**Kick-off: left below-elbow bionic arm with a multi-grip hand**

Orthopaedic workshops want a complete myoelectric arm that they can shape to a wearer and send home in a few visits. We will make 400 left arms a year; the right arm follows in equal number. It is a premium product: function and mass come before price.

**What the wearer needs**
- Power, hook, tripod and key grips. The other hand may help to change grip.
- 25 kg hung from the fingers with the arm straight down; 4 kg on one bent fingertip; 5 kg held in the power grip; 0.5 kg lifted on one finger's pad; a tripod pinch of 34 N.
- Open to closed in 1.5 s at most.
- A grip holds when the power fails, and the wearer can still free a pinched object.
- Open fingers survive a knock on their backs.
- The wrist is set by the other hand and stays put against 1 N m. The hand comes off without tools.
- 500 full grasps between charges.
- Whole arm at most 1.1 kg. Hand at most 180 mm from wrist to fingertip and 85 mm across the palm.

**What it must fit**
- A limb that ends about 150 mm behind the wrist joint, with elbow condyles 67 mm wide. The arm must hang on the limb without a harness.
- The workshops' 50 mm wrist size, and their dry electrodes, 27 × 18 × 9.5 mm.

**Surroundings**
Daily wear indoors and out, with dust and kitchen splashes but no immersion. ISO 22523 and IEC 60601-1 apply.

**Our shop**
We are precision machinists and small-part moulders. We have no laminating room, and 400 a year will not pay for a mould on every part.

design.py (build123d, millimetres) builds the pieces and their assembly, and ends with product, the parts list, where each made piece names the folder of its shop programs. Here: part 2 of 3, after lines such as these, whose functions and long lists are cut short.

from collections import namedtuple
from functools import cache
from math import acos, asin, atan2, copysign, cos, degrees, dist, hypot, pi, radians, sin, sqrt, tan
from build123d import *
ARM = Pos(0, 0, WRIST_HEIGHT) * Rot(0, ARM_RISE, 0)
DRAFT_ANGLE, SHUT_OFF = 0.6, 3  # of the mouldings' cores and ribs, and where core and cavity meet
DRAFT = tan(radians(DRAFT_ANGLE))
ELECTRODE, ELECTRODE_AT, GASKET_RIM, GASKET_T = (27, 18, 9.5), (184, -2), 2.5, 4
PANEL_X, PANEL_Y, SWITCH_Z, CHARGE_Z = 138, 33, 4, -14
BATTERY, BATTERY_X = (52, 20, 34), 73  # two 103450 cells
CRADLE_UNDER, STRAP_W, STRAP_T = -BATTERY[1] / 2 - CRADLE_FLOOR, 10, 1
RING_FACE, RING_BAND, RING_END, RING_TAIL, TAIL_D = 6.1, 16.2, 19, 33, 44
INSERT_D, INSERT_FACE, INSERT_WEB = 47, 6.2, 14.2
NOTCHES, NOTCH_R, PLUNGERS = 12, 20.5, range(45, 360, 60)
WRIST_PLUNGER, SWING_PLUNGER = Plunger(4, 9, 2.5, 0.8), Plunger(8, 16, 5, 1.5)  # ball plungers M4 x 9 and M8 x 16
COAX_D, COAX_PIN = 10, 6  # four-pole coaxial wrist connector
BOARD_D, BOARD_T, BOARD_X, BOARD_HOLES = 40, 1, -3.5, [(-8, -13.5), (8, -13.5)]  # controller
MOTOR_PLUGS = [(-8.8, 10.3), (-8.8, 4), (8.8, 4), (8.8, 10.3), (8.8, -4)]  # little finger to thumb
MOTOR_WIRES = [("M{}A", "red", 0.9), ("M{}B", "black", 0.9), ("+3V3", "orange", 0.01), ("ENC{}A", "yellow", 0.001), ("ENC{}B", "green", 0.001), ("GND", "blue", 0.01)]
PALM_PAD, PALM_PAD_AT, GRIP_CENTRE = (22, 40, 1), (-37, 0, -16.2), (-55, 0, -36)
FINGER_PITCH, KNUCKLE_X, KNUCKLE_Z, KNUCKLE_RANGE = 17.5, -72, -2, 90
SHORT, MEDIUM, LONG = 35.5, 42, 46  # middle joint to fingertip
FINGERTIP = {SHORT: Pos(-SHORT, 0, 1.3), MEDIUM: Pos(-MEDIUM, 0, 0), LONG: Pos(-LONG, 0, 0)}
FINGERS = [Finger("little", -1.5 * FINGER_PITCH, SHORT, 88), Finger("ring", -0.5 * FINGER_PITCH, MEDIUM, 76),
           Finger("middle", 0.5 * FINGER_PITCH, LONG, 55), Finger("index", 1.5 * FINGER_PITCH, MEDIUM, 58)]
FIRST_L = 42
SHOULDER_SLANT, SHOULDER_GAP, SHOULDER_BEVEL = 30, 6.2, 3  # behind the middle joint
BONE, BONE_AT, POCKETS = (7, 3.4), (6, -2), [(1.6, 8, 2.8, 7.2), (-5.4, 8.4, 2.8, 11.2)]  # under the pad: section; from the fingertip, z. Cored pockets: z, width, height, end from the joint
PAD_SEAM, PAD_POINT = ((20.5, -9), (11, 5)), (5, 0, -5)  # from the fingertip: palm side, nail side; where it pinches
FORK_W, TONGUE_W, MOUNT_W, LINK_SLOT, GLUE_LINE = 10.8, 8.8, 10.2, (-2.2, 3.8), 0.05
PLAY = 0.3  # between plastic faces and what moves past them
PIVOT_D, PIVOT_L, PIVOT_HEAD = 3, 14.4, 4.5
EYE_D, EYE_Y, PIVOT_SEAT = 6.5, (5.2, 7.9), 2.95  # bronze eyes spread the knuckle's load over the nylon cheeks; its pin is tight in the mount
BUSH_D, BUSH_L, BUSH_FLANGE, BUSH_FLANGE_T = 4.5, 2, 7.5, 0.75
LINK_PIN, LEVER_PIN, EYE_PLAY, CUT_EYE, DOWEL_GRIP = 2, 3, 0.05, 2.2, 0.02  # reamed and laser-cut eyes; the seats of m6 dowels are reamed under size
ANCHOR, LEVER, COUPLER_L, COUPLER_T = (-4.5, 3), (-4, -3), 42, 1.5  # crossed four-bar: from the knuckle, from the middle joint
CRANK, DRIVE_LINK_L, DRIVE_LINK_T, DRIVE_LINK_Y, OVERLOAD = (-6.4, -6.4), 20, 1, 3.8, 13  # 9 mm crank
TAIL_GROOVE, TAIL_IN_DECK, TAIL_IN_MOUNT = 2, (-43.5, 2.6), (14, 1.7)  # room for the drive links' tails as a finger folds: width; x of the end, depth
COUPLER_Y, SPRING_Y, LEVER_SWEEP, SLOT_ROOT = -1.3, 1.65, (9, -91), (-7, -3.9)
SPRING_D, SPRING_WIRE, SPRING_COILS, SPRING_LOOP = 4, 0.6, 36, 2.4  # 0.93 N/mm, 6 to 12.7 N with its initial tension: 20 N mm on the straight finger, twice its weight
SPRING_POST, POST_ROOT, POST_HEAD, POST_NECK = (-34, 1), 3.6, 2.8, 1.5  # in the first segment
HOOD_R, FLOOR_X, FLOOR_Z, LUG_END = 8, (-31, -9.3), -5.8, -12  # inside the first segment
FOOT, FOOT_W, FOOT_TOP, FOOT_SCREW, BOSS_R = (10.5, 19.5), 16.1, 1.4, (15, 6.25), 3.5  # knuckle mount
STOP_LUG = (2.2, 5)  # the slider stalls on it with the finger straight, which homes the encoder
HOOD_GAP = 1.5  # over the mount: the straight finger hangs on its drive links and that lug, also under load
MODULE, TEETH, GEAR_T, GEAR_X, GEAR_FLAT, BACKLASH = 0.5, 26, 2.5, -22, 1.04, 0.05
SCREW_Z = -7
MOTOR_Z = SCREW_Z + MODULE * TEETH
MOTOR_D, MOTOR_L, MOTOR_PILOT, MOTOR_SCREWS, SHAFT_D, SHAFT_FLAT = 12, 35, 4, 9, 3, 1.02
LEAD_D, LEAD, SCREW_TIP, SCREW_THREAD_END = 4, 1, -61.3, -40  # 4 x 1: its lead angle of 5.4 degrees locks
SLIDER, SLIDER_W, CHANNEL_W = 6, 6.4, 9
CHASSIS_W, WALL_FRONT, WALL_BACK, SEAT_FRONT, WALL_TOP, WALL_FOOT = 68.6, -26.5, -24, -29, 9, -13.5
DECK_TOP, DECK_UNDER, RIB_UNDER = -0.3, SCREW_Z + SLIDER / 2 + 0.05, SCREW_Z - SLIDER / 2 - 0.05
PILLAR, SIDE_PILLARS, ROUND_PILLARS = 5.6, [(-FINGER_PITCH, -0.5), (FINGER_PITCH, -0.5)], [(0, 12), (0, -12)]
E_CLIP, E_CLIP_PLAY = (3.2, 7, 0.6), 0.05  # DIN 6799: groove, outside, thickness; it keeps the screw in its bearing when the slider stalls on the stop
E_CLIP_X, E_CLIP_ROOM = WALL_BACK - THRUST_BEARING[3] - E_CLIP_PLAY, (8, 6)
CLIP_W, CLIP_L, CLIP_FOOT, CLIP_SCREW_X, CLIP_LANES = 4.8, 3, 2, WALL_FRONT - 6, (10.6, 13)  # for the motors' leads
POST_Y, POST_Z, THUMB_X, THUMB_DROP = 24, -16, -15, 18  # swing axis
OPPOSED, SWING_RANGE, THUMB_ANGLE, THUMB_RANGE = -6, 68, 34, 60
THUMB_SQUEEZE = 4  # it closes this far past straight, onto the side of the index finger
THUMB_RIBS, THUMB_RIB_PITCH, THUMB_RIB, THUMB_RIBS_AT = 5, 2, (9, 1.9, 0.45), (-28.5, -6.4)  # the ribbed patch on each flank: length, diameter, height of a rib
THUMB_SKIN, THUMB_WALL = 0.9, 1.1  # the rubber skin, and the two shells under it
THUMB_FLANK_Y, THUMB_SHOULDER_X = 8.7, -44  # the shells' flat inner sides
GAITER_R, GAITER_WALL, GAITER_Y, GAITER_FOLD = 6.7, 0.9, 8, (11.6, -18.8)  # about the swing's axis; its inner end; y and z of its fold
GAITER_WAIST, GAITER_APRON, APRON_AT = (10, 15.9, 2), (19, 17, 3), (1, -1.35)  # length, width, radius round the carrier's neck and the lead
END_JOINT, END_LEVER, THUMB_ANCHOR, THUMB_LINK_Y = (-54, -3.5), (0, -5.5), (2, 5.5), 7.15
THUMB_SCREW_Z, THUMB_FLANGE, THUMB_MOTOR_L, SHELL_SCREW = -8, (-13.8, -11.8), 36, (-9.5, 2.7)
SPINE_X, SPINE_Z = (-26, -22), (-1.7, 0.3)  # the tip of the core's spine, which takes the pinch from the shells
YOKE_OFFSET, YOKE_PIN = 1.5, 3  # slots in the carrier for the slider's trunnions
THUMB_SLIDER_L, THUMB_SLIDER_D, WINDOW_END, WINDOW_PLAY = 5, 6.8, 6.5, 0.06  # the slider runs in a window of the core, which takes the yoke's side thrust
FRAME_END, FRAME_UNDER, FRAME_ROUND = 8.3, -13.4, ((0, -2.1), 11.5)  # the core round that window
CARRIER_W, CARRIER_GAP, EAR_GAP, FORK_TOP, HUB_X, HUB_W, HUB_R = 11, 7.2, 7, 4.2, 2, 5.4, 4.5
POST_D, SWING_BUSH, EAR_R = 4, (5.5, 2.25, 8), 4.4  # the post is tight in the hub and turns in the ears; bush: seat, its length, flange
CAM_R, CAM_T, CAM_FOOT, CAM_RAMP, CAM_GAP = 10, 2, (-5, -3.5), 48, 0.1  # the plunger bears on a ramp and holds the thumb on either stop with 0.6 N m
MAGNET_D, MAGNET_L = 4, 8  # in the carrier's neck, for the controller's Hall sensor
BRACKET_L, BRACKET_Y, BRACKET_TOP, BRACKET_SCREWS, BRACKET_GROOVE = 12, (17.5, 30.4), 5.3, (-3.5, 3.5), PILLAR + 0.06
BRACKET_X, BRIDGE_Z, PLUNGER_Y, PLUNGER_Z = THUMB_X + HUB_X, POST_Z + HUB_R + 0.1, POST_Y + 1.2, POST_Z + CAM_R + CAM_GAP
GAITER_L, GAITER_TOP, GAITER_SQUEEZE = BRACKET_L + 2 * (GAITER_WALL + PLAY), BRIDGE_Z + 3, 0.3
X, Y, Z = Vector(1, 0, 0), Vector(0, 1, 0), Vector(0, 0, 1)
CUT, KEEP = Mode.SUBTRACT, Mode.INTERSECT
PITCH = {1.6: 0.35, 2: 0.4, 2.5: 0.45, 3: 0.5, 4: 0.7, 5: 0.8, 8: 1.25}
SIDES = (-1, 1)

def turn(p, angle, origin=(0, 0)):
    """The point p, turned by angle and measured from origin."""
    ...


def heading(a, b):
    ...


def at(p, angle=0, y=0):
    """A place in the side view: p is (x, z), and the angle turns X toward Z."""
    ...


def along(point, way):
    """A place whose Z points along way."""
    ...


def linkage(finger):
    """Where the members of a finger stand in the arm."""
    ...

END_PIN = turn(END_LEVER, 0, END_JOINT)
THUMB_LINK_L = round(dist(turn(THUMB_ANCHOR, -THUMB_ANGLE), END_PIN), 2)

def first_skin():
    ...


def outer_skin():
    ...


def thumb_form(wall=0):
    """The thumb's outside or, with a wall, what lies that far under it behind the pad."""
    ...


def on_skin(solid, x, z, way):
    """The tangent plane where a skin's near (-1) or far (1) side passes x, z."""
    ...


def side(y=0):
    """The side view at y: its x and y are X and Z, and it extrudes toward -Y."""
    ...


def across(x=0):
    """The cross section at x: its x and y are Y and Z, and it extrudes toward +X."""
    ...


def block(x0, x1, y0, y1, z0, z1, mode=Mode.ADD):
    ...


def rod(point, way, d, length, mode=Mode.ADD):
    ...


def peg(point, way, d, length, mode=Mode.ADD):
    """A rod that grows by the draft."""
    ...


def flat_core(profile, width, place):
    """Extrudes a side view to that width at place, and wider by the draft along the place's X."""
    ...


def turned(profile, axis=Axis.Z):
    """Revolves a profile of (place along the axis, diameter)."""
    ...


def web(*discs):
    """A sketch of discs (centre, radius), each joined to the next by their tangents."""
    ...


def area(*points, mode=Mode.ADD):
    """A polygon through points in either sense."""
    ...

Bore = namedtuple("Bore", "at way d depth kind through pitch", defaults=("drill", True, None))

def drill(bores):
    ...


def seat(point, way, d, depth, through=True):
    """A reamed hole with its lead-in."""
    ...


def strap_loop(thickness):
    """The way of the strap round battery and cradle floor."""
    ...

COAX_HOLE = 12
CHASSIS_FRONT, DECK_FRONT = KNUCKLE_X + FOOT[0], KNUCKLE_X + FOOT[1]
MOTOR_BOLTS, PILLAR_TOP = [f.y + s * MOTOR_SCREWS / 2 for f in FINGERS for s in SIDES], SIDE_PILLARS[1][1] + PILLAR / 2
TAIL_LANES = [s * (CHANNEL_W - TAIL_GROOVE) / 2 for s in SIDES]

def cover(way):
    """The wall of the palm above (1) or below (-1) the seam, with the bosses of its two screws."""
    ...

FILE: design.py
def make_palm_cover():
    with BuildPart() as palm:
        add(cover(-1))
        with BuildSketch():  # the thumb's gaiter fills this notch
            with Locations((BRACKET_X, GAITER_Y + 17)):
                RectangleRounded(GAITER_L, 34, 1.6)
        extrude(amount=-30, mode=CUT)
        with BuildSketch(Plane.XY.offset(SCREW_Z)):  # notches for the outermost drive links
            with Locations(*[(CHASSIS_FRONT, s * (FINGERS[-1].y + DRIVE_LINK_Y)) for s in SIDES]):
                SlotOverall(6, DRIVE_LINK_T + 1.2)
        extrude(amount=-10, mode=CUT)
        with BuildSketch(Plane(PALM_PAD_AT)):
            RectangleRounded(PALM_PAD[0] + 0.4, PALM_PAD[1] + 0.4, 6.2)
        extrude(amount=-3, mode=CUT)
    return palm.part


def make_palm_pad():
    with BuildPart() as pad:
        with BuildSketch():
            RectangleRounded(*PALM_PAD[:2], 6)
        extrude(amount=PALM_PAD[2])
    return pad.part


# ================================================================ finger drive
def make_spur_gear():
    pitch_r = MODULE * TEETH / 2
    base_r, root_r, tip_r = pitch_r * cos(radians(20)), pitch_r - 1.25 * MODULE, pitch_r + MODULE
    involute = lambda r: tan(acos(base_r / r)) - acos(base_r / r)
    half = lambda r: degrees((pi * MODULE / 2 - BACKLASH) / (2 * pitch_r) + involute(pitch_r) - involute(r))
    flank = [turn((r, 0), -half(r)) for r in (base_r + 0.02, pitch_r, tip_r)]
    with BuildSketch() as tooth:
        with BuildLine():
            Polyline((root_r - 1, 0), turn((root_r - 0.2, 0), -half(base_r) - 0.5), flank[0])
            ThreePointArc(*flank)
            Line(flank[2], (flank[2][0], 0))
            mirror(about=Plane.XZ)
        make_face()
    with BuildPart() as gear:
        with BuildSketch():
            Circle(root_r)
            with PolarLocations(0, TEETH):
                add(tooth.sketch)
            Circle(SHAFT_D / 2, mode=CUT)
            area((GEAR_FLAT, -2), (2, -2), (2, 2), (GEAR_FLAT, 2))  # the flat of the D bore
        extrude(amount=GEAR_T)
    return gear.part


JOURNAL = LEAD_D + 0.005  # k5
LEAD_SCREW = [(SCREW_TIP, LEAD_D - 1.2), (SCREW_TIP + 0.6, LEAD_D), (SCREW_THREAD_END, LEAD_D), (SCREW_THREAD_END, 2.7), (SCREW_THREAD_END + 2, 2.7),
              (SCREW_THREAD_END + 2, LEAD_D), (SEAT_FRONT, LEAD_D), (SEAT_FRONT + 0.5, JOURNAL), (WALL_BACK, JOURNAL), (WALL_BACK, 5.4), (GEAR_X, 5.4),
              (GEAR_X, SHAFT_D - 0.03), (GEAR_X + GEAR_T - 0.3, SHAFT_D - 0.03), (GEAR_X + GEAR_T, SHAFT_D - 0.63)]
E_CLIP_GROOVE = (E_CLIP_X - E_CLIP[2] - E_CLIP_PLAY, E_CLIP_X)


def make_lead_screw():
    with BuildPart() as screw:
        turned([(SCREW_TIP, 0), *LEAD_SCREW, (GEAR_X + GEAR_T, 0)])
        block(SHAFT_FLAT, 3, -3, 3, GEAR_X, GEAR_X + GEAR_T, CUT)
        with BuildSketch(Plane.XY.offset(E_CLIP_GROOVE[0])):
            Circle(LEAD_D)
            Circle(E_CLIP[0] / 2, mode=CUT)
        extrude(amount=E_CLIP_GROOVE[1] - E_CLIP_GROOVE[0], mode=CUT)
    return screw.part


SLIDER_BORES, THUMB_SLIDER_BORES = ([Bore((length / 2, 0, 0), -X, LEAD_D, length, "tap", pitch=LEAD)] for length in (SLIDER, THUMB_SLIDER_L))
FINGER_TRUNNIONS, THUMB_TRUNNIONS = (LINK_PIN, CHANNEL_W - 0.2), (YOKE_PIN - 0.05, CARRIER_W - 0.2)  # diameter, span


def trunnions(d, span):
    rod((0, -span / 2, 0), Y, d, span)


def make_slider():
    with BuildPart() as nut:
        Box(SLIDER, SLIDER_W, SLIDER)
        trunnions(*FINGER_TRUNNIONS)
        drill(SLIDER_BORES)
    return nut.part


def make_drive_link():
    with BuildPart() as link:
        with BuildSketch():
            add(web(((0, 0), 2.2), ((DRIVE_LINK_L, 0), 2.2)))
            Circle(CUT_EYE / 2, mode=CUT)
            with Locations((DRIVE_LINK_L - 0.1 - OVERLOAD / 2, 0)):  # the slider pulls on the slot's end; a knock folds the finger along it
                SlotCenterToCenter(OVERLOAD, CUT_EYE, mode=CUT)
        extrude(amount=DRIVE_LINK_T)
    return link.part


# ================================================================ finger
def link_eyes(length, far_pin):
    return [Bore((x, 0, COUPLER_T), -Z, d + EYE_PLAY, COUPLER_T, "ream") for x, d in ((0, LINK_PIN), (-length, far_pin))]


def cranked_link(length, far_pin, *knees):
    """A flat link from the origin along -X, bent round what lies between its eyes."""
    with BuildPart() as link:
        with BuildSketch():
            add(web(((0, 0), 1.6), *knees, ((-length, 0), 1.6)))
            for x, d in ((0, LINK_PIN), (-length, far_pin)):
                with Locations((x, 0)):
                    Circle(d / 2 + 1.2)
        extrude(amount=COUPLER_T)
        drill(link_eyes(length, far_pin))
    return link.part


def make_coupling_link():
    return cranked_link(COUPLER_L, LEVER_PIN, ((-5, 0.3), 1.6), ((5 - COUPLER_L, -1.3), 1.6))


FOOT_UNDER = DECK_UNDER - KNUCKLE_Z
MOUNT_BORES = [*seat((0, MOUNT_W / 2, 0), -Y, PIVOT_SEAT, MOUNT_W), *seat((ANCHOR[0], MOUNT_W / 2, ANCHOR[1]), -Y, LINK_PIN - DOWEL_GRIP, MOUNT_W),
               *(Bore((FOOT_SCREW[0], s * FOOT_SCREW[1], FOOT_TOP), -Z, 2.2, FOOT_TOP - FOOT_UNDER) for s in SIDES)]


def mount_blank():
    with BuildPart() as mount:
        with BuildSketch(side()) as profile:
            add(web(((0, 0), BOSS_R), (ANCHOR, 2.2)))
            area((0, FOOT_UNDER), (FOOT[1], FOOT_UNDER), (FOOT[1], FOOT_TOP), (0, FOOT_TOP))
            fillet(profile.vertices().filter_by_position(Axis.X, 2.6, 4), 2.5)
        extrude(amount=MOUNT_W / 2, both=True)
        block(*FOOT, -FOOT_W / 2, FOOT_W / 2, FOOT_UNDER, FOOT_TOP)
        block(FOOT[0] - STOP_LUG[0], FOOT[0], -STOP_LUG[1] / 2, STOP_LUG[1] / 2, -BOSS_R, FOOT_UNDER)
        with BuildSketch():  # slot for coupling link and spring
            with Locations((-6, sum(LINK_SLOT) / 2)):
                RectangleRounded(17, LINK_SLOT[1] - LINK_SLOT[0], 1.6)
        extrude(amount=8, both=True, mode=CUT)
    return mount.part


def make_knuckle_mount():
    with BuildPart() as mount:
        add(mount_blank())
        with BuildSketch(Plane.XY.offset(FOOT_UNDER)):
            with Locations(*[((FOOT[1] + TAIL_IN_MOUNT[0]) / 2, y) for y in TAIL_LANES]):
                SlotCenterToCenter(FOOT[1] - TAIL_IN_MOUNT[0], TAIL_GROOVE)
        extrude(amount=TAIL_IN_MOUNT[1], mode=CUT)
        drill(MOUNT_BORES)
    return mount.part


FIRST_BORES = [Bore((x, 8.1, z), -Y, d, 16.2, "ream") for (x, z), d in (((0, 0), EYE_D), ((-FIRST_L, 0), PIVOT_D), (CRANK, LINK_PIN))]
EYE_OUTSIDE = [(EYE_Y[0], EYE_D - 0.2), (EYE_Y[0] + 0.3, EYE_D + 0.05), (EYE_Y[1], EYE_D + 0.05)]
EYE_BORE, EYE_RECESS = PIVOT_D + 0.02, (PIVOT_L / 2 - 0.05, PIVOT_HEAD + 0.3)


def make_knuckle_eye():
    with BuildPart() as eye:
        turned(EYE_OUTSIDE + [(EYE_Y[1], EYE_RECESS[1]), EYE_RECESS, (EYE_RECESS[0], EYE_BORE), (EYE_Y[0], EYE_BORE)])
    return eye.part


@cache
def first_rooms():
    """The two rooms in the first segment, open toward the knuckle and toward the middle joint. They meet on the spring's post."""
    (x, z), (front, rear) = SPRING_POST, FLOOR_X
    meeting = [(x, 4.8), (x, z - POST_ROOT / 2 - 0.4), (LUG_END, CRANK[1] + 3), (LUG_END, FLOOR_Z + DRAFT * (LUG_END - front))]
    with BuildPart() as inside:
        with BuildSketch(side()) as lug:  # crank lug between the drive links
            add(web((CRANK, 2.6), ((LUG_END, CRANK[1]), 2.7)))
            area((LUG_END, 0), (LUG_END, -12), (-20, -12), (-20, 0), mode=CUT)
        flat_core(lug.sketch, 2 * (DRIVE_LINK_Y - PLAY) - DRIVE_LINK_T, at(CRANK, 180))
        rod((x, SPRING_Y + POST_NECK / 2, z), Y, POST_ROOT, FORK_W / 2 - SPRING_Y)
        rod((x, SPRING_Y - POST_NECK / 2, z), Y, LINK_PIN, POST_NECK)
        rod((x, SPRING_Y - POST_NECK / 2, z), -Y, POST_HEAD, 0.8)
    rooms = []
    for place, outline in ((at((0, 0)), [(rear, FLOOR_Z), (rear, -13), (30, -14), (30, 14), (0, 13), (0, HOOD_R), (-24, 6)]),
                           (at((-FIRST_L, 0), 180), [(front, FLOOR_Z), (front, -13), (-70, -14), (-70, 14), (3.5 - FIRST_L, 13), (3.5 - FIRST_L, 4.9)])):
        with BuildPart() as room:
            with BuildSketch(side()) as profile:
                area(*meeting, *outline)
            flat_core(profile.sketch, FORK_W, place)
            add(inside.part, mode=CUT)
        rooms.append(room.part)
    return rooms


def first_moulding():
    with BuildPart() as segment:
        add(first_skin())
        for room in first_rooms():
            add(room, mode=CUT)
        for s in SIDES:
            rod((-FIRST_L, s * PIVOT_L / 2, 0), Y * s, PIVOT_HEAD + 0.3, 2, CUT)
        with BuildSketch(side()):  # the anchor pin is driven in and out through these windows
            with BuildLine(mode=Mode.PRIVATE):
                track = CenterArc((0, 0), hypot(*ANCHOR), heading((0, 0), ANCHOR) - KNUCKLE_RANGE, 40)
            SlotArc(track, LINK_PIN + 0.4)
        extrude(amount=9, both=True, mode=CUT)
    return segment.part


def make_first_segment():
    with BuildPart() as segment:
        add(first_moulding())
        drill(FIRST_BORES)
    return segment.part


def make_knuckle_hood():
    """Shuts the first segment over the knuckle, where its core drew out."""
    with BuildPart() as hood:
        with BuildSketch(side()) as profile:
            area((GLUE_LINE, FOOT_TOP + HOOD_GAP), (12, FOOT_TOP + HOOD_GAP), (12, 12), (GLUE_LINE, 12))
        flat_core(profile.sketch, FORK_W - 2 * GLUE_LINE, at((0, 0)))
        add(first_skin(), mode=KEEP)
        for s in SIDES:
            peg((0, 0, 0), Y * s, 2 * HOOD_R, FORK_W, CUT)
    return hood.part


def fingertip_side():
    """All that lies on the tip's side of the pad's seam."""
    (x0, z0), (x1, z1) = PAD_SEAM
    dx, dz = (x1 - x0) / 4, (z1 - z0) / 4
    with BuildPart() as zone:
        with BuildSketch(side()) as profile:
            area((x0 - dx, z0 - dz), (x1 + dx, z1 + dz), (-10, z1 + 2 * dz), (-10, z0 - 2 * dz))
        flat_core(profile.sketch, 20, at((0, 0), 180))
    return zone.part


def fingertip_bone(length, play=0):
    with BuildPart() as bone:
        with BuildSketch(across(BONE_AT[0] + length)):
            with Locations((0, BONE_AT[1])):
                grown = play + DRAFT * length
                RectangleRounded(BONE[0] + 2 * grown, BONE[1] + 2 * grown, 1.2 + grown)
        extrude(amount=-length - play, taper=DRAFT_ANGLE)
    return bone.part


def fingertip_room(length):
    """The room round the bone, with two pockets that core the segment out to an even wall."""
    with BuildPart() as room:
        add(fingertip_side())
        add(fingertip_bone(18), mode=CUT)
        for z, width, height, end in POCKETS:
            with BuildSketch(across(BONE_AT[0])):
                with Locations((0, z)):
                    RectangleRounded(width, height, 1.2)
            extrude(amount=length - BONE_AT[0] - end, taper=DRAFT_ANGLE)
    return FINGERTIP[length] * room.part


def lever_room():
    """The slot that the coupling link sweeps; it runs on to core the tongue's root out."""
    with BuildPart() as room:
        with BuildSketch(side()) as profile:
            ends = [turn((40, 0), a, start) for a, start in zip(LEVER_SWEEP, (LEVER, SLOT_ROOT))]
            add(web((ends[0], 3), (LEVER, 3), (SLOT_ROOT, 3), (ends[1], 3)))
            area(SLOT_ROOT, LEVER, ends[0], turn((50, 0), sum(LEVER_SWEEP) / 2, LEVER), ends[1])
        flat_core(Pos(0, COUPLER_Y, 0) * profile.sketch, COUPLER_T + 2 * PLAY, at(LEVER, 0, COUPLER_Y))
    return room.part


OUTER_BORES = [Bore((x, TONGUE_W / 2, z), -Y, d, TONGUE_W, "ream") for (x, z), d in (((0, 0), BUSH_D), (LEVER, LEVER_PIN))]


def outer_moulding(length):
    with BuildPart() as segment:
        with Locations(FINGERTIP[length]):
            add(outer_skin())
        with BuildSketch(Plane(at((0, 0), -SHOULDER_SLANT))):  # the slanted, bevelled shoulder clears the first segment's fork from straight to closed
            for s in SIDES:
                area((-SHOULDER_GAP, 0), (-SHOULDER_GAP - 0.1, s * 4), (-SHOULDER_GAP - SHOULDER_BEVEL, s * 8), (30, s * 8), (30, 0))
        extrude(amount=25, both=True, mode=CUT)
        with BuildSketch(side()) as tongue:
            add(web(((0, 0), 5.5), ((-7, 0), 4.6)))
            add(web((LEVER, 3.3), ((-10, -4.3), 3)))
        for s in SIDES:
            extrude(tongue.sketch, s * TONGUE_W / 2, taper=1)
        add(fingertip_room(length), mode=CUT)
        add(lever_room(), mode=CUT)
    return segment.part


def outer_segment(length):
    with BuildPart() as segment:
        add(outer_moulding(length))
        drill(OUTER_BORES)
    return segment.part


def make_outer_segment_short():
    return outer_segment(SHORT)


def make_outer_segment_medium():
    return outer_segment(MEDIUM)


def make_outer_segment_long():
    return outer_segment(LONG)


def make_finger_pad():
    with BuildPart() as pad:
        add(outer_skin())
        add(fingertip_side(), mode=KEEP)
        add(fingertip_bone(18, GLUE_LINE), mode=CUT)
    return pad.part


PIVOT_THREAD = 4.8
PIVOT_PIN = [(0, PIVOT_D - 0.22), (0.3, PIVOT_D - 0.02), (PIVOT_L - 0.3, PIVOT_D - 0.02), (PIVOT_L, PIVOT_D - 0.22)]


def make_pivot_pin():
    with BuildPart() as pin:
        turned([(0, 0), *PIVOT_PIN, (PIVOT_L, 0)])
        drill([Bore((0, 0, 0), Z, 1.6, PIVOT_L), Bore((0, 0, 0), Z, 2, PIVOT_THREAD, "tap"), Bore((0, 0, PIVOT_L), -Z, 2, PIVOT_THREAD, "tap")])
    return pin.part


def make_return_spring(finger=FINGERS[0]):
    """One tension spring for all fingers, drawn as far as each finger stretches it."""
    with BuildPart() as spring:
        with BuildSketch():
            Circle(SPRING_D / 2)
            Circle(SPRING_D / 2 - SPRING_WIRE, mode=CUT)
        extrude(amount=round(linkage(finger).spring_length, 2))
    return spring.part


# ================================================================ thumb
BRACKET_BORES = [Bore((BRACKET_X + BRACKET_L / 2, POST_Y, POST_Z), -X, SWING_BUSH[0], BRACKET_L, "ream"),
                 Bore((BRACKET_X, PLUNGER_Y, BRACKET_TOP), -Z, SWING_PLUNGER.d, BRACKET_TOP - POST_Z - CAM_R, "tap", False),
                 *(Bore((BRACKET_X + dx, FINGER_PITCH, BRACKET_TOP), -Z, 2.6, BRACKET_TOP - PILLAR_TOP) for dx in BRACKET_SCREWS)]
CAM_WAY = (CAM_T + 1, PLUNGER_Z + 0.2)  # the bracket's slot for the cam: width, z of its roof


def bracket_blank():
    (y0, y1), lip = BRACKET_Y, FINGER_PITCH - PILLAR / 2
    with BuildPart() as bracket:
        with BuildSketch(across(BRACKET_X)):
            area((lip, BRACKET_TOP), (lip, PILLAR_TOP), (y0, PILLAR_TOP), (y0, BRIDGE_Z), turn((EAR_R, 0), 200, (POST_Y, POST_Z)),
                 turn((EAR_R, 0), -12, (POST_Y, POST_Z)), (y1, PLUNGER_Z - 1), (y1, BRACKET_TOP))
            with Locations((POST_Y, POST_Z)):
                Circle(EAR_R)
            with Locations((FINGER_PITCH, PILLAR_TOP - BRACKET_GROOVE / 2)):  # hooks over the chassis' pillar
                Rectangle(PILLAR, BRACKET_GROOVE, mode=CUT)
        extrude(amount=BRACKET_L / 2, both=True)
        block(BRACKET_X - EAR_GAP / 2, BRACKET_X + EAR_GAP / 2, y0, y1, BRIDGE_Z, POST_Z - EAR_R, CUT)
        block(BRACKET_X - CAM_WAY[0] / 2, BRACKET_X + CAM_WAY[0] / 2, y0, y1, BRIDGE_Z, CAM_WAY[1], CUT)
    return bracket.part


def make_thumb_bracket():
    with BuildPart() as bracket:
        add(bracket_blank())
        drill(BRACKET_BORES)
    return bracket.part


CAM_BORES = [Bore((0, 0, CAM_T), -Z, POST_D + DOWEL_GRIP, CAM_T, "ream")]


def make_swing_cam():
    """One lobe about the post. On either stop of the swing the plunger's ball stands on a ramp, short of its full stroke."""
    ball = (PLUNGER_Y - POST_Y, PLUNGER_Z - POST_Z + CAM_GAP - SWING_PLUNGER.stroke + SWING_PLUNGER.ball / 2)
    lobe, ramp = heading((0, 0), ball) - OPPOSED - SWING_RANGE / 2, hypot(*ball) * cos(radians(CAM_RAMP)) - SWING_PLUNGER.ball / 2
    with BuildPart() as cam:
        with BuildSketch() as outline:
            Circle(CAM_R)
            with Locations(CAM_FOOT):  # its foot stands on the floor of the hub's slot and carries the torque
                Rectangle(2 * CAM_R, 2 * CAM_R, align=Align.MIN, mode=KEEP)
            for s in SIDES:
                with Locations(Rot(0, 0, lobe + s * (SWING_RANGE / 2 + CAM_RAMP)) * Pos(ramp + CAM_R, 0)):
                    Rectangle(2 * CAM_R, 2 * CAM_R, mode=CUT)
            fillet(outline.vertices(), 0.6)
        extrude(amount=CAM_T)
        drill(CAM_BORES)
    return cam.part


def on_hub(swing, radius=HUB_R, aside=0):
    """(y, z) of the point of the carrier's hub that faces the bracket's bridge at that swing."""
    return turn((aside, radius), -swing, (0, THUMB_DROP))


SWINGS = (OPPOSED, OPPOSED + SWING_RANGE)
MAGNET_AT, CAM_SLOT = (HUB_X, -CARRIER_W / 2, THUMB_DROP - 6.4), (CAM_T + 0.1, THUMB_DROP + CAM_FOOT[1])  # the slot's width, z of its floor
CARRIER_BORES = [*seat((0, CARRIER_W / 2, 0), -Y, PIVOT_D - DOWEL_GRIP, CARRIER_W), *seat((THUMB_ANCHOR[0], -CARRIER_W / 2, THUMB_ANCHOR[1]), Y, LINK_PIN, CARRIER_W),
                 *seat((HUB_X + HUB_W / 2, 0, THUMB_DROP), -X, POST_D - DOWEL_GRIP, HUB_W), Bore(MAGNET_AT, Y, MAGNET_D + 0.1, MAGNET_L, "flat", False)]


def carrier_blank():
    half, x0, x1 = CARRIER_W / 2, HUB_X - HUB_W / 2, HUB_X + HUB_W / 2
    with BuildPart() as carrier:
        with BuildSketch(side()):
            area((x0, 8.5), (-4, -1), (6.2, -6), (6.2, 4), (x1, 8.5), (x1, THUMB_DROP + 6), (x0, THUMB_DROP + 6))
            with Locations(Rot(0, 0, THUMB_RANGE / 2) * Pos(-YOKE_OFFSET, -4.2)):  # the yoke stands square to the screw at mid travel
                RectangleRounded(YOKE_PIN + 5.6, 14.4, 1.35)
            with Locations(Rot(0, 0, THUMB_RANGE / 2) * Pos(-YOKE_OFFSET, -10.7)):
                SlotCenterToCenter(6, YOKE_PIN, rotation=90, mode=CUT)
        extrude(amount=half, both=True)
        with BuildSketch(across()):  # the flats beside the hub's arc are the stops of the swing
            with BuildLine():
                ThreePointArc(on_hub(SWINGS[0]), on_hub(sum(SWINGS) / 2), on_hub(SWINGS[1]))
                Polyline(on_hub(SWINGS[1]), on_hub(SWINGS[1], HUB_R + 0.25, 8), (10, 30), (-10, 30), on_hub(SWINGS[0], HUB_R + 0.16, -8), on_hub(SWINGS[0]))
            make_face()
            with Locations((0, FORK_TOP - 10)):
                Rectangle(CARRIER_GAP, 20)
        extrude(amount=15, both=True, mode=CUT)
    return carrier.part


def make_thumb_carrier():
    with BuildPart() as carrier:
        add(carrier_blank())
        block(HUB_X - CAM_SLOT[0] / 2, HUB_X + CAM_SLOT[0] / 2, -CARRIER_W, CARRIER_W, CAM_SLOT[1], 30, CUT)
        drill(CARRIER_BORES)
    return carrier.part


CORE_BORES = [*seat((0, HUB_W / 2, 0), -Y, BUSH_D, HUB_W), Bore((0, -HUB_W / 2, 0), Y, BUSH_D + 0.6, 0, "sink"), Bore((SHELL_SCREW[0], HUB_W / 2, SHELL_SCREW[1]), -Y, 2.1, HUB_W),
              Bore((THUMB_FLANGE[0], 0, THUMB_SCREW_Z), X, 5, 3, "ream"), *(Bore((THUMB_FLANGE[0], s * MOTOR_SCREWS / 2, THUMB_SCREW_Z), X, 1.8, 2) for s in SIDES)]

def core_blank():
    (x0, x1), (z0, z1) = SPINE_X, SPINE_Z
    throat = THUMB_SCREW_Z + MOTOR_D / 2 + 2.2  # keeps the corner's radius off the motor
    with BuildPart() as core:
        with BuildSketch(side()) as profile:
            area((0, 0), (0, FRAME_UNDER), (FRAME_END, FRAME_UNDER), (FRAME_END, -5), (6.2, -3.6), turn((3.5, 0), 17))
            with Locations(FRAME_ROUND[0]):
                Circle(FRAME_ROUND[1], mode=KEEP)
            add(web(((0, 0), 3.5), (SHELL_SCREW, 2.2)))
            area((THUMB_FLANGE[0], FRAME_UNDER), (0, FRAME_UNDER), (0, 0), turn((2.2, 0), 115, SHELL_SCREW),
                 (x1, z1), (x0, z1), (x0, z0), (x1, z0), (THUMB_FLANGE[0], throat))
            fillet(profile.vertices().sort_by_distance((THUMB_FLANGE[0], throat, 0))[0], 1.6)
            with Locations(((THUMB_FLANGE[1] + WINDOW_END) / 2, THUMB_SCREW_Z)):
                RectangleRounded(WINDOW_END - THUMB_FLANGE[1], SLIDER + WINDOW_PLAY, 1.6, mode=CUT)
        extrude(amount=HUB_W / 2, both=True)
        rod((THUMB_FLANGE[0], 0, THUMB_SCREW_Z), X, MOTOR_D + 0.2, THUMB_FLANGE[1] - THUMB_FLANGE[0])
    return core.part


def make_thumb_core():
    with BuildPart() as core:
        add(core_blank())
        drill(CORE_BORES)
    return core.part


def make_thumb_slider():
    with BuildPart() as nut:
        Box(THUMB_SLIDER_L, SLIDER_W, SLIDER)
        rod((0, -SLIDER_W / 2, 0), Y, THUMB_SLIDER_D, SLIDER_W, KEEP)  # its corners clear those of the window
        trunnions(*THUMB_TRUNNIONS)
        drill(THUMB_SLIDER_BORES)
    return nut.part


def make_thumb_link():
    return cranked_link(THUMB_LINK_L, LINK_PIN, ((-10.5, -5.6), 2.1), ((4 - THUMB_LINK_L, -1.4), 1.5))


def thumb_tip_side(radius, lean):
    """All that lies beyond the thumb's end joint; it opens toward both sides, for draft."""
    front = turn((-radius, 0), -lean, END_JOINT)
    with BuildPart() as zone:
        for s in SIDES:
            with BuildSketch(side(s * 12)):
                area(turn((0, 10), 25, END_JOINT), END_JOINT, front, turn((0, -16), -lean, front), (-90, -20), (-90, 8))
                with Locations(END_JOINT):
                    Circle(radius, mode=CUT)
            extrude(amount=s * 12, taper=SHUT_OFF)
    return zone.part


TIP_LUG_Y, SHELL_HEAD_Y, AXLE_HEAD_Y, THUMB_LEAD = (-3, 4), 7, 6.7, (-19, -7.4, THUMB_SCREW_Z)
THUMB_INSERTS = [(SHELL_SCREW[0], -HUB_W / 2, SHELL_SCREW[1]), (END_JOINT[0], TIP_LUG_Y[0] - PLAY, END_JOINT[1])]  # heat-set M2


@cache
def thumb_room(s):
    """What is hollow in the inner (-1) or outer (1) shell."""
    lug = TIP_LUG_Y[s > 0] + s * PLAY
    front, rear = HUB_X - HUB_W / 2 - 0.9, HUB_X + HUB_W / 2 + 0.9
    with BuildPart() as room:
        add(thumb_form(THUMB_SKIN + THUMB_WALL))
        block(-80, 20, s * THUMB_FLANK_Y, s * 15, -20, 12, CUT)
        peg((SHELL_SCREW[0], s * HUB_W / 2, SHELL_SCREW[1]), Y * s, 5.4, 12, CUT)
        peg((END_JOINT[0], lug, END_JOINT[1]), Y * s, 5.8, 10, CUT)
        for y, outline in (  # a gusset ties the end joint's boss to the roof; a bulkhead rests on the spine, and a shoulder carries its load on to the screw's boss
                (lug, [turn(p, 0, END_JOINT) for p in ((-2, -0.7), (4.4, -0.7), (4.4, 1), (9, 3), (9, 10), (-6, 10))]),
                (-s, [(SPINE_X[0], SPINE_Z[1] - 0.15), (SPINE_X[1] - PLAY, SPINE_Z[1] - 0.15), (SPINE_X[1] - PLAY, 10), (SPINE_X[0], 10)]),
                (s * (HUB_W + PLAY) / 2, [(THUMB_SHOULDER_X, 3), (SPINE_X[0] - 6, SPINE_Z[0]), (SPINE_X[1], SPINE_Z[0]), (SHELL_SCREW[0], SPINE_Z[1]), (SHELL_SCREW[0], 12)])):
            with BuildSketch(side(s * 12)):
                area(*outline)
            extrude(amount=s * 12 - y, taper=DRAFT_ANGLE, mode=CUT)
        for y, outline in (  # the carrier's neck and the lead sweep the first slot; motor and core fill the second, and the tip's lug the third
                (s * (THUMB_FLANK_Y + 0.2), [(front, 0), turn((front, 20), THUMB_SQUEEZE), turn((rear, 25), -THUMB_RANGE), turn((rear, 0), -THUMB_RANGE)]),
                (s * (HUB_W + PLAY) / 2, [(END_JOINT[0] + 3, -2.5), (20, -2.5), (20, -20), (END_JOINT[0] + 3, -20)]),
                (lug, [turn(p, 0, END_JOINT) for p in ((2, 1), (2, 9), (-9, 9), (-9, 1))])):
            with BuildSketch(side(-s)):
                area(*outline)
            extrude(amount=-s - y, taper=SHUT_OFF)
        if s < 0:
            for point, depth in zip(THUMB_INSERTS, (5.2, 4.6)):
                rod(Vector(point) + Y, -Y, 3, depth + 1)
    return room.part


def thumb_openings(s):
    """The open end of a shell, and the outer one's holes for screw and axle."""
    (x, z), (u, v) = SHELL_SCREW, END_JOINT
    with BuildPart() as openings:
        add(thumb_tip_side(2.5, 0))
        if s > 0:
            peg((x, 2, z), Y, 2.6, SHELL_HEAD_Y)  # ISO 273 coarse
            peg((x, SHELL_HEAD_Y, z), Y, 4.4, 6)
            peg((u, 2, v), Y, PIVOT_D + 0.04, AXLE_HEAD_Y)
            with BuildSketch(side(AXLE_HEAD_Y + 5)):
                with Locations((u - 1.8, v + 1.8)):
                    RectangleRounded(10, 10, 2)
            extrude(amount=5, taper=DRAFT_ANGLE)
    return openings.part


def thumb_shell(s):
    with BuildPart() as shell:
        add(thumb_form(THUMB_SKIN))
        block(-80, 20, 0, -s * 20, -20, 20, CUT)
        add(thumb_room(s), mode=CUT)
        add(thumb_openings(s), mode=CUT)
    return shell.part


def make_thumb_shell_inner():
    return thumb_shell(-1)


def make_thumb_shell_outer():
    return thumb_shell(1)


def thumb_bone(play=0):
    with BuildSketch(across(-68 - play)) as bone:
        with Locations((0, -9)):
            Ellipse(4.5 + play, 2 + play)
    return bone.sketch


TIP_SIDE = THUMB_LINK_Y - COUPLER_T / 2 - PLAY
TIP_BORES = [Bore((END_JOINT[0], TIP_LUG_Y[1], END_JOINT[1]), -Y, PIVOT_D, TIP_LUG_Y[1] - TIP_LUG_Y[0], "ream"), Bore((END_PIN[0], TIP_SIDE, END_PIN[1]), -Y, LINK_PIN, 2 * TIP_SIDE, "ream")]


def tip_moulding():
    with BuildPart() as tip:
        with BuildSketch(side()) as lever:
            add(web((END_JOINT, 2.8), (END_PIN, 2.8)))
        for s, y in zip(SIDES, TIP_LUG_Y):
            extrude(lever.sketch, -s * TIP_SIDE, taper=DRAFT_ANGLE)
            peg((END_JOINT[0], y, END_JOINT[1]), Y * s, 6.5, 5, CUT)
        extrude(thumb_bone(), 13)
        for (x, z), d in ((END_JOINT, PIVOT_D), (END_PIN, LINK_PIN)):  # cored for the reamer
            for s in SIDES:
                peg((x, 0, z), Y * s, d - 0.35, TIP_SIDE, CUT)
    return tip.part


def make_thumb_tip():
    with BuildPart() as tip:
        add(tip_moulding())
        drill(TIP_BORES)
    return tip.part


THUMB_PAD_SEAM = (3.3, 8)  # the solid pad ends short of the shells: radius about the end joint, lean


def round_neck(size, x, z0, z1, wall=0):
    """A prism that stands along the carrier's neck, in the thumb's frame."""
    with BuildPart() as prism:
        with BuildSketch(Plane(at((0, 0), -THUMB_ANGLE)).offset(z0)):
            with Locations((x, APRON_AT[1])):
                RectangleRounded(size[0] - 2 * wall, size[1] - 2 * wall, size[2] - wall)
        extrude(amount=z1 - z0)
    return prism.part


def thumb_skin_room():
    with BuildPart() as room:
        add(thumb_form(THUMB_SKIN))
        add(thumb_tip_side(*THUMB_PAD_SEAM), mode=CUT)
        extrude(thumb_bone(GLUE_LINE), 14)
        add(round_neck(GAITER_APRON, APRON_AT[0], 0, 45))
    return room.part


def thumb_outside():
    (length, d, height), (x, z) = THUMB_RIB, THUMB_RIBS_AT
    flanks = [on_skin(thumb_form(), x + (k - (THUMB_RIBS - 1) / 2) * THUMB_RIB_PITCH, z, s) for k in range(THUMB_RIBS) for s in SIDES]
    with BuildPart() as rib:
        with BuildSketch(side()):
            Ellipse(d / 2, length / 2)
            Rectangle(d, length, align=(Align.MIN, Align.CENTER), mode=KEEP)
        revolve()
    with BuildPart() as outside:
        add(thumb_form())
        with Locations(*[flank.offset(height - d / 2).origin for flank in flanks]):
            add(rib.part)
    return outside.part


def make_thumb_skin():
    """One seamless sleeve of soft rubber: solid at the pad, it bends with the end joint; the gaiter shuts its mouth."""
    with BuildPart() as sleeve:
        add(thumb_outside())
        add(thumb_skin_room(), mode=CUT)
    return sleeve.part


def gaiter_form(wall=0):
    """The gaiter's outside or, with its wall, the room in it."""
    axis, r, y0, top, rear = (POST_Y, POST_Z), GAITER_R - wall, GAITER_Y + wall, GAITER_TOP + 4 + wall, BRACKET_X + GAITER_L / 2
    inner, middle, outer = (turn((0, -r), swing, axis) for swing in (SWINGS[0], sum(SWINGS) / 2, SWINGS[1]))
    with BuildPart() as form:
        with BuildSketch(across(BRACKET_X)):
            with BuildLine():
                ThreePointArc(inner, middle, outer)
                Polyline(outer, (outer[0] + (top - outer[1]) / tan(radians(SWINGS[1])), top), (y0, top), (y0, inner[1] + (y0 - inner[0]) * tan(radians(SWINGS[0]))), inner)
            make_face()
        extrude(amount=GAITER_L / 2 - wall, both=True)
        fillet(form.edges() - form.edges().group_by(Axis.Z)[-1], 1.6 - wall)
        with Locations(Pos(rear, BRACKET_Y[1] + 0.8, POST_Z) * Rot(0, 0, -35) * Pos(0, 5 - wall, 0)):  # follows the palm toward the wrist
            Box(40, 10, 40, mode=CUT)
        with BuildSketch(across(BRACKET_X)):  # the fold opens as the thumb swings aside
            with Locations((GAITER_FOLD[0], GAITER_FOLD[1] - 3)):
                SlotCenterToCenter(6, 1 + 2 * wall, rotation=90)
        extrude(amount=GAITER_L, both=True, mode=CUT)
    return form.part


def gaiter_room():
    with BuildPart() as room:
        add(gaiter_form(GAITER_WALL))
        for s in SIDES:  # two lands are bonded to the bracket, and keep the walls off the turning post
            block(BRACKET_X + s * BRACKET_L / 2, BRACKET_X + s * GAITER_L, *BRACKET_Y, POST_Z + SWING_BUSH[0] / 2 + 0.5, 0, CUT)
        with BuildSketch(across(BRACKET_X)):  # its rim lies inside the palm, clear of the lead and of the index finger's gear
            area((0, POST_Z + 0.7), (BRACKET_Y[0], POST_Z + 0.7), (POST_Y, GAITER_TOP), (45, GAITER_TOP), (45, 5), (0, 5))
        extrude(amount=GAITER_L, both=True)
        rod((GEAR_X, FINGERS[-1].y, SCREW_Z), X, MODULE * (TEETH + 2) + 1.4, GEAR_T + 1)
    return room.part


def gaiter_mouth():
    """The room under the gaiter's apron and in its waist."""
    with BuildPart() as mouth:
        add(thumb_form(THUMB_SKIN))
        add(round_neck(GAITER_WAIST, HUB_X, 0, THUMB_DROP, GAITER_WALL))
    return THUMB_AT * mouth.part


def make_thumb_gaiter():
    """Shuts the palm round the thumb's hinge and lead."""
    with BuildPart() as gaiter:
        with Locations(THUMB_AT):
            add(thumb_form())
            add(round_neck(GAITER_APRON, APRON_AT[0], 0, THUMB_DROP), mode=KEEP)
            add(round_neck(GAITER_WAIST, HUB_X, 3, THUMB_DROP))
        add(gaiter_form())
        add(gaiter_room(), mode=CUT)
        add(gaiter_mouth(), mode=CUT)
    return gaiter.part


# ================================================================ bought parts
def cross_recess(top, span):
    for angle in (0, 90):
        with BuildSketch(Plane.XZ.rotated((0, 0, angle))) as wing:
            area((-span / 2, top), (span / 2, top), (span / 8, top - span / 2.2), (-span / 8, top - span / 2.2))
        extrude(wing.sketch, span / 9, both=True, mode=CUT)


def hex_socket(top, flats, depth):
    with BuildSketch(Plane.XY.offset(top)) as socket:
        RegularPolygon(flats / 2, 6, major_radius=False)
    extrude(socket.sketch, -depth, mode=CUT)


def make_screw(d, length, head, height, crown=0, key=0):
    """Cap, pan, button and wafer head screws; without a key size the head has a cross recess."""
    with BuildPart() as screw:
        rod((0, 0, 0), Z, head, height)
        fillet(screw.edges().sort_by(Axis.Z)[-1], crown or height / 8)
        rod((0, 0, 0), -Z, d, length)
        if key:
            hex_socket(height, key, 0.55 * height)
        else:
            cross_recess(height, d)
    return screw.part


def make_countersunk_screw(length):
    with BuildPart() as screw:
        turned([(0, 0), (0, 6), (-1.5, 3), (-length, 3), (-length, 0)])
        cross_recess(0, 3)
    return screw.part


def make_shoulder_screw():
    with BuildPart() as screw:
        turned([(1.5, 0), (1.5, 4.6), (0, 4.6), (0, 2.96), (-10, 2.96), (-10, 2), (-14, 2), (-14, 0)])
        hex_socket(1.5, 1.5, 1.2)
    return screw.part


def make_dowel(d, length):
    with BuildPart() as dowel:
        rod((0, 0, 0), Z, d, length)
        chamfer(dowel.edges().filter_by(GeomType.CIRCLE), d / 10)
    return dowel.part


def make_grooved_pin(d, length, centred=False):
    """Grooved over its middle third, or over the half that is driven in last."""
    ridges = d + 0.08  # the three ridges as driven
    grooved = [(length / 3, d), (length / 2, ridges), (2 * length / 3, d), (length - 0.2, d)] if centred else [(length / 2, d), (length - 0.2, ridges)]
    with BuildPart() as pin:
        turned([(0, 0), (0, d - 0.4), (0.2, d), *grooved, (length, d - 0.4), (length, 0)])
    return pin.part


def make_e_clip():
    groove, d, thickness = E_CLIP
    with BuildPart() as clip:
        with BuildSketch():
            Circle(d / 2)
            Circle(groove / 2, mode=CUT)
            Rectangle(d, 2.7, align=(Align.MIN, Align.CENTER), mode=CUT)
        extrude(amount=thickness)
    return clip.part


def make_sleeve(bore, d, length, edge=0):
    with BuildPart() as sleeve:
        with BuildSketch():
            Circle(d / 2)
            if bore:
                Circle(bore / 2, mode=CUT)
        extrude(amount=length)
        if edge:
            chamfer(sleeve.edges().filter_by(GeomType.CIRCLE), edge)
    return sleeve.part


def make_bush(pin=PIVOT_D, d=BUSH_D, length=BUSH_L, flange=BUSH_FLANGE, play=0.05):
    with BuildPart() as bush:
        turned([(-length, pin + play), (-length, d - 0.2), (0.3 - length, d + 0.04), (0, d + 0.04), (0, flange), (BUSH_FLANGE_T, flange), (BUSH_FLANGE_T, pin + play)])
    return bush.part


def make_gearmotor(length=MOTOR_L, pilot=MOTOR_PILOT, shaft=SHAFT_D, side_lead=False):
    """Gearhead, motor and encoder cap behind the face at z = 0."""
    with BuildPart() as motor:
        turned([(1.5, shaft + 0.04), (1.5, pilot - 0.03), (0, pilot - 0.03), (0, MOTOR_D), (-11, MOTOR_D), (-11.3, MOTOR_D - 0.6), (-11.6, MOTOR_D), (3 - length, MOTOR_D),
                (3 - length, MOTOR_D - 0.4), (0.5 - length, MOTOR_D - 0.4), (-length, MOTOR_D - 1.4), (-length, 0), (-6, 0), (-6, shaft + 0.04)])
        for s in SIDES:
            rod((s * MOTOR_SCREWS / 2, 0, 0), -Z, 1.6, 3.5, CUT)
        if side_lead:
            block(-8.5, -5, -1.5, 1.5, -length + 0.5, 3 - length)
    return motor.part


def make_motor_shaft():
    with BuildPart() as shaft:
        rod((0, 0, -6), Z, SHAFT_D - 0.03, 6 + GEAR_X + GEAR_T - WALL_FRONT)
        block(SHAFT_FLAT, 3, -3, 3, GEAR_X - WALL_FRONT, 10, CUT)
    return shaft.part


def make_plunger(size):
    d, length, ball, _ = size
    with BuildPart() as body:
        turned([(0, ball - 0.05), (0, d - 0.6), (-0.3, d), (0.3 - length, d), (-length, d - 0.6), (-length, 0), (3.5 - length, 0), (3.5 - length, ball + 0.1),
                (-0.15, ball + 0.1), (-0.15, ball - 0.05)])
        block(-d, d, -0.075 * d, 0.075 * d, -length, 0.175 * d - length, CUT)
    return body.part


def make_plunger_ball(size):
    with BuildPart() as ball:
        with Locations((0, 0, size.stroke - size.ball / 2)):
            Sphere(size.ball / 2)
    return ball.part


def make_coax_socket():
    with BuildPart() as socket:
        turned([(BOARD_X, 0), (BOARD_X, COAX_D - 0.05), (12, COAX_D - 0.05), (12, COAX_PIN + 1), (11.5, COAX_PIN + 0.05), (0, COAX_PIN + 0.05), (0, 0)], Axis.X)
    return socket.part


COAX_END = 22


def make_coax_plug():
    with BuildPart() as plug:
        turned([(0.5, 0), (0.5, COAX_PIN - 1.5), (1.5, COAX_PIN), (INSERT_WEB - 0.4, COAX_PIN), (INSERT_WEB - 0.4, 15), (INSERT_WEB, 15), (INSERT_WEB, COAX_HOLE - 0.1),
                (RING_BAND, COAX_HOLE - 0.1), (RING_BAND, COAX_HOLE), (COAX_END, COAX_HOLE), (COAX_END, 0)], Axis.X)
    return plug.part


def make_nut(d, flats, height, barrel=0):
    with BuildPart() as nut:
        with BuildSketch():
            RegularPolygon(flats / 2, 6, major_radius=False)
        extrude(amount=height)
        if barrel:
            rod((0, 0, height), Z, d + 2, barrel)
        rod((0, 0, 0), Z, d, height + barrel, CUT)
    return nut.part


def make_electrode():
    with BuildPart() as electrode:
        with BuildSketch():
            RectangleRounded(*ELECTRODE[:2], 3)
        extrude(amount=ELECTRODE[2] - 0.5)
        with BuildSketch():  # three skin contacts
            with GridLocations(9, 0, 3, 1):
                RectangleRounded(4.5, 12, 1.5)
        extrude(amount=-0.5)
    return electrode.part


def make_battery():
    with BuildPart() as battery:
        Box(*BATTERY)
        fillet(battery.edges().filter_by(Axis.X), 2)
    return battery.part


def make_battery_strap():
    with BuildPart() as strap:
        extrude(strap_loop(STRAP_T), STRAP_W / 2, both=True)
    return strap.part


def make_switch_housing():
    with BuildPart() as housing:
        with BuildSketch():
            RectangleRounded(15, 21, 1)
        extrude(amount=2)
        block(-6.35, 6.35, -9.45, 9.45, -12.5, 0)
        with BuildSketch(across()):  # snap wedges
            for s in SIDES:
                area((s * 9.4, -1.6), (s * 10.1, -2.9), (s * 9.4, -8))
        extrude(amount=2.8, both=True)
        block(-5.6, 5.6, -8.45, 8.45, -4.6, 2, CUT)
        rod((-6.1, 0, 1), X, 1.3, 12.2, CUT)
        for y in (0, 7):
            block(-2.4, 2.4, y - 0.4, y + 0.4, -20, -12.5)
    return housing.part


def make_switch_rocker():
    with BuildPart() as rocker:
        with BuildSketch(across()):
            area(*[turn(p, -10, (0, 1)) for p in ((0, 1.3), (7.7, 2.7), (7.9, -2), (-7.9, -2), (-7.7, 2.7))])
        extrude(amount=5.5, both=True)
        rod((-6.05, 0, 1), X, 1.2, 12.1)
    return rocker.part


def make_charging_socket():
    with BuildPart() as socket:
        turned([(1.5, 5.5), (1.5, 9.2), (1, 10.2), (0, 10.2), (0, 8), (-12, 8), (-12, 0), (-4, 0), (-4, 5.5)])
        block(2, 3, -0.6, 0.6, -4, 1)  # its key
        with BuildSketch(Plane.XY.offset(-4)):
            with PolarLocations(1.3, 3):
                Circle(0.45)
        extrude(amount=-4, mode=CUT)
        for y in (-2.6, 0, 2.6):
            block(-0.8, 0.8, y - 0.15, y + 0.15, -17, -12)
    return socket.part


# ================================================================ assembly
LINKAGES = [linkage(f) for f in FINGERS]
CARRIER = Pos(THUMB_X, POST_Y, POST_Z) * Rot(OPPOSED, 0, 0) * Pos(0, 0, -THUMB_DROP)
THUMB_AT = CARRIER * at((0, 0), THUMB_ANGLE)
THUMB_MOTOR = THUMB_AT * along((THUMB_FLANGE[0], 0, THUMB_SCREW_Z), X)
THUMB_LINK = THUMB_AT * at(turn(THUMB_ANCHOR, -THUMB_ANGLE), heading(END_PIN, turn(THUMB_ANCHOR, -THUMB_ANGLE)), THUMB_LINK_Y)
PIVOTS = [place for k in LINKAGES for place in (k.knuckle, k.outer)]
PLUNGER_PLACES = [along((INSERT_FACE, *turn((NOTCH_R, 0), a)), -X) for a in PLUNGERS]
DETENT = along((BRACKET_X, PLUNGER_Y, PLUNGER_Z), -Z)
SWITCH, CHARGE = along((PANEL_X, PANEL_Y, SWITCH_Z), Y), along((PANEL_X, PANEL_Y, CHARGE_Z), Y)
SPINDLE_L = 19.8


def upright(thickness, y=0):
    """Stands a flat piece in the side view, centred on y."""
    return side(y + thickness / 2).location


def spot(*point, place=Location()):
    """A point of the arm, or of a place in it, in the product's frame."""
    return [round(v, 4) for v in (ARM * place * Pos(*point)).position]


def aim(way, place=Location()):
    """A direction of the arm, or of a place in it, in the product's frame."""
    return [round(v, 6) for v in (ARM * place * Pos(way)).position - (ARM * place).position]


def copies(piece, *numbers):
    return [f"{piece}-{n}" for n in numbers]


def put(what, way=None, travel=25, place=Location()):
    step = {"put": [what] if isinstance(what, str) else what}
    return step if way is None else {**step, "from": aim(way, place), "travel": travel}


def led_in(what, *moves, place=Location()):
    return {"put": [what], "path": [aim(move, place) for move in moves]}


def from_both_sides(piece, second, way=Y, place=Location()):
    return [put(f"{piece}-{second - 1}", -way, 12, place), put(f"{piece}-{second}", way, 12, place)]


def group(name, *steps):
    return {"group": name, "steps": list(steps)}


def joint(name, kind, on, moves, place, axis, **more):
    return {"name": name, "type": kind, "on": on, "moves": moves, "at": spot(0, 0, 0, place=place), "axis": aim(axis, place), **more}


def thread(male, d, start, end, pitch=None):
    return {"male": male, "d": d, "pitch": pitch or PITCH[d], "from": list(start), "to": list(end)}


def tapped(bores):
    return [thread(False, b.d, b.at, Vector(b.at) + b.way * b.depth, b.pitch) for b in bores if b.kind == "tap"]


def made(folder, material, finish, **more):
    return {"folder": folder, "material": material, "finish": finish, **more}


def bought(name, material, finish, grams, **more):
    return {"bought": name, "material": material, "finish": finish, "grams": grams, **more}


def finger_entries(n, finger, k):
    """What the n-th finger and its drive add to the product."""
    name, pair = finger.name, (2 * n - 1, 2 * n)
    outer = ("Outer segment short-1", "Outer segment medium-1", "Outer segment long-1", "Outer segment medium-2")[n - 1]
    first, hood, mount, spring, spindle = f"First segment-{n}", f"Knuckle hood-{n}", f"Knuckle mount-{n}", f"Return spring {name}-1", f"Lead screw-{n}"
    knuckle_pin, middle_pin = copies("Pivot pin", *pair)
    return {
        "bodies": [(f"{name} first", [first, hood, f"Crank pin-{n}", spring, *copies("Knuckle eye", *pair), middle_pin, *copies("Pivot screw", 4 * n - 1, 4 * n)]),
                   (f"{name} outer", [outer, f"Finger pad-{n}", f"Link pin-{n}", *copies("Bush", *pair)]),
                   (f"{name} coupler", [f"Coupling link-{n}"]), (f"{name} slider", [f"Slider-{n}"]), (f"{name} links", copies("Drive link", *pair)),
                   (f"{name} spindle", [spindle, f"Spindle gear-{n}", f"Thrust bearing inner-{n}", f"Screw clip-{n}"]), (f"{name} rotor", [f"Finger motor shaft-{n}", f"Motor gear-{n}"])],
        "hand": [mount, knuckle_pin, f"Anchor pin-{n}", f"Finger motor-{n}", f"Thrust bearing outer-{n}", *copies("Pivot screw", 4 * n - 3, 4 * n - 2),
                 *copies("Mount screw", *pair), *copies("Motor bolt", *pair)],
        "joins": [*([c, mount, "press"] for c in (knuckle_pin, f"Anchor pin-{n}")), *([c, first, "press"] for c in copies("Knuckle eye", *pair)),
                  *([c, outer, "press"] for c in (*copies("Bush", *pair), f"Link pin-{n}")),
                  [f"Crank pin-{n}", first, "press"], [hood, first, "glue"], [f"Finger pad-{n}", outer, "glue"], [f"Thrust bearing inner-{n}", spindle, "press"],
                  [f"Spindle gear-{n}", spindle, "glue"], [f"Motor gear-{n}", f"Finger motor shaft-{n}", "glue"]],  # retaining compound; the flats carry the torque
        "joints": [joint(name, "hinge", "hand", f"{name} first", k.knuckle, -Y, range=[-finger.angle, KNUCKLE_RANGE - finger.angle]),
                   joint(f"{name} middle joint", "hinge", f"{name} first", f"{name} outer", k.outer, -Y),
                   joint(f"{name} anchor", "hinge", "hand", f"{name} coupler", k.coupler, -Y),
                   joint(f"{name} crank", "hinge", f"{name} first", f"{name} links", k.link, -Y),
                   joint(f"{name} stroke", "slide", "hand", f"{name} slider", k.slider, X),
                   joint(f"{name} screw", "hinge", "hand", f"{name} spindle", Pos(WALL_FRONT, finger.y, SCREW_Z), X),
                   joint(f"{name} motor", "hinge", "hand", f"{name} rotor", Pos(WALL_FRONT, finger.y, MOTOR_Z), X)],
        "stops": [{"joint": name, "at": -finger.angle, "between": [f"Slider-{n}", mount]}],
        "loops": [{"between": [f"{name} coupler", f"{name} outer"], "at": spot(-COUPLER_L, 0, 0, place=k.coupler), "axis": aim(Y)},
                  {"between": [f"{name} links", f"{name} slider"], "at": spot(0, 0, 0, place=k.slider), "axis": aim(Y)}],  # a slot whose end the spring keeps on the pin
        "couples": [{"follows": f"{name} screw", "drive": f"{name} stroke", "ratio": -360 / LEAD, "between": [spindle, f"Slider-{n}"]},
                    {"follows": f"{name} motor", "drive": f"{name} screw", "ratio": -1, "between": [f"Motor gear-{n}", f"Spindle gear-{n}"]}],
        "springs": [{"copy": spring, "from": ["hand", spot(0, 0, 0, place=k.spring)], "to": [f"{name} first", spot(0, 0, k.spring_length, place=k.spring)]}],
        # The screw pulls with 135 N at 0.65 A and 205 N at 1 A, and closes the finger in 1.2 s; the torques are those where the crank's arm is shortest.
        "drives": [{"joint": name, "by": [f"Finger motor-{n}", f"Finger motor shaft-{n}"], "rated": 0.8, "peak": 1.25, "speed": 76}],
        "fingers": [
            group(f"{name} tip", put(outer), put(f"Finger pad-{n}", -X, 20, k.outer), put(f"Coupling link-{n}", X, 20, k.coupler),
                  put(f"Link pin-{n}", Y, 15), *from_both_sides("Bush", 2 * n)),
            group(f"{name} pull", put(f"Slider-{n}"), *from_both_sides("Drive link", 2 * n)),
            # the spring is pinned slack, and drawn over its post through the opening under the middle joint
            group(f"{name} finger", put(first), put(hood, X, 15, k.first), *from_both_sides("Knuckle eye", 2 * n), {"put": [spring], "path": [aim(Y * -SPRING_D), aim(Z * 45, k.spring)]},
                  put(f"@{name} tip", -X, 50, k.coupler), put(mount, X), put(f"Anchor pin-{n}", Y, 15), put(copies("Pivot pin", *pair), Y),
                  put(f"@{name} pull", X, 30), put(f"Crank pin-{n}", Y), *from_both_sides("Pivot screw", 4 * n - 2), *from_both_sides("Pivot screw", 4 * n)),
            group(f"{name} screw", put(spindle), put([f"Thrust bearing inner-{n}", f"Thrust bearing outer-{n}"], -X, 45), put(f"Screw clip-{n}", -Y, 10))],
        "fitting": [put(f"@{name} finger", -X, 40), put(copies("Mount screw", *pair), Z), put(f"@{name} screw", X, 65)],
        "motors": [put([f"Finger motor-{n}", f"Finger motor shaft-{n}"], Z), put(copies("Motor bolt", *pair), X, 30), put(f"Motor gear-{n}", X, 30)]}


def end(on, by, point, out, row, place=Location(), **more):
    return {"on": on, "by": by, "at": spot(*point, place=place), "out": aim(out, place), "row": aim(row, place), **more}


def hold(on, by, point, way=X, place=Location()):
    return {"on": on, "by": by, "at": spot(*point, place=place), "along": aim(way, place)}


def harness(name, laid, unit, board, reference, holds, run, wires, **plug):
    """One unit's lead to its plug; wires are (net, size and colour, amps), pin by pin."""
    return {"name": name, "after": laid, "ends": {"unit": unit, "plug": {"board": board, "ref": reference, **plug}}, "holds": holds, "runs": [run],
            "wires": [[net, f"unit.{pin}", f"plug.{pin}", wire, amps] for pin, (net, wire, amps) in enumerate(wires, 1)]}


def motor_harness(n, name, unit, holds, *way, laid="@wrist"):
    wires = [(net.format(n), f"AWG30 {'PTFE' if n <= len(FINGERS) else 'silicone'} {colour}", amps) for net, colour, amps in MOTOR_WIRES]
    return harness(f"Motor {name}", laid, unit, "Controller-1", f"J{n + 1}", holds, ["unit", *way, "plug"], wires, keyed="numbered sleeve", after="@wrist")


def finger_harness(n, finger):
    """The lead turns back into the valley between two motors and crosses the wall between their gears."""
    valley = copysign(FINGER_PITCH, finger.y)
    lean, (y, z), rear = copysign(1, finger.y - valley), MOTOR_PLUGS[n - 1], WALL_FRONT - MOTOR_L
    lane = CLIP_LANES[abs(finger.y) > FINGER_PITCH]
    holds = {"motor": hold(f"Finger motor-{n}", "tape", (rear + 8, valley + 2.9 * lean, MOTOR_Z + 4.1)),
             "clip": {"by": f"Lead clip-{(n + 1) // 2}", "at": spot(WALL_FRONT - CLIP_L / 2, valley, lane), "along": aim(X)}}
    return motor_harness(n, finger.name, end(f"Finger motor-{n}", "lead", (rear, finger.y + 1.5 * lean, MOTOR_Z + 2.6), -X, Z, pitch=0.75), holds,
                         19.5, spot(rear - 4, finger.y - 2 * lean, MOTOR_Z + 3.8), "motor", 26, "clip", 24.5, spot(-19, valley, lane), spot(-15, (valley + y) / 2, (lane + z) / 2))
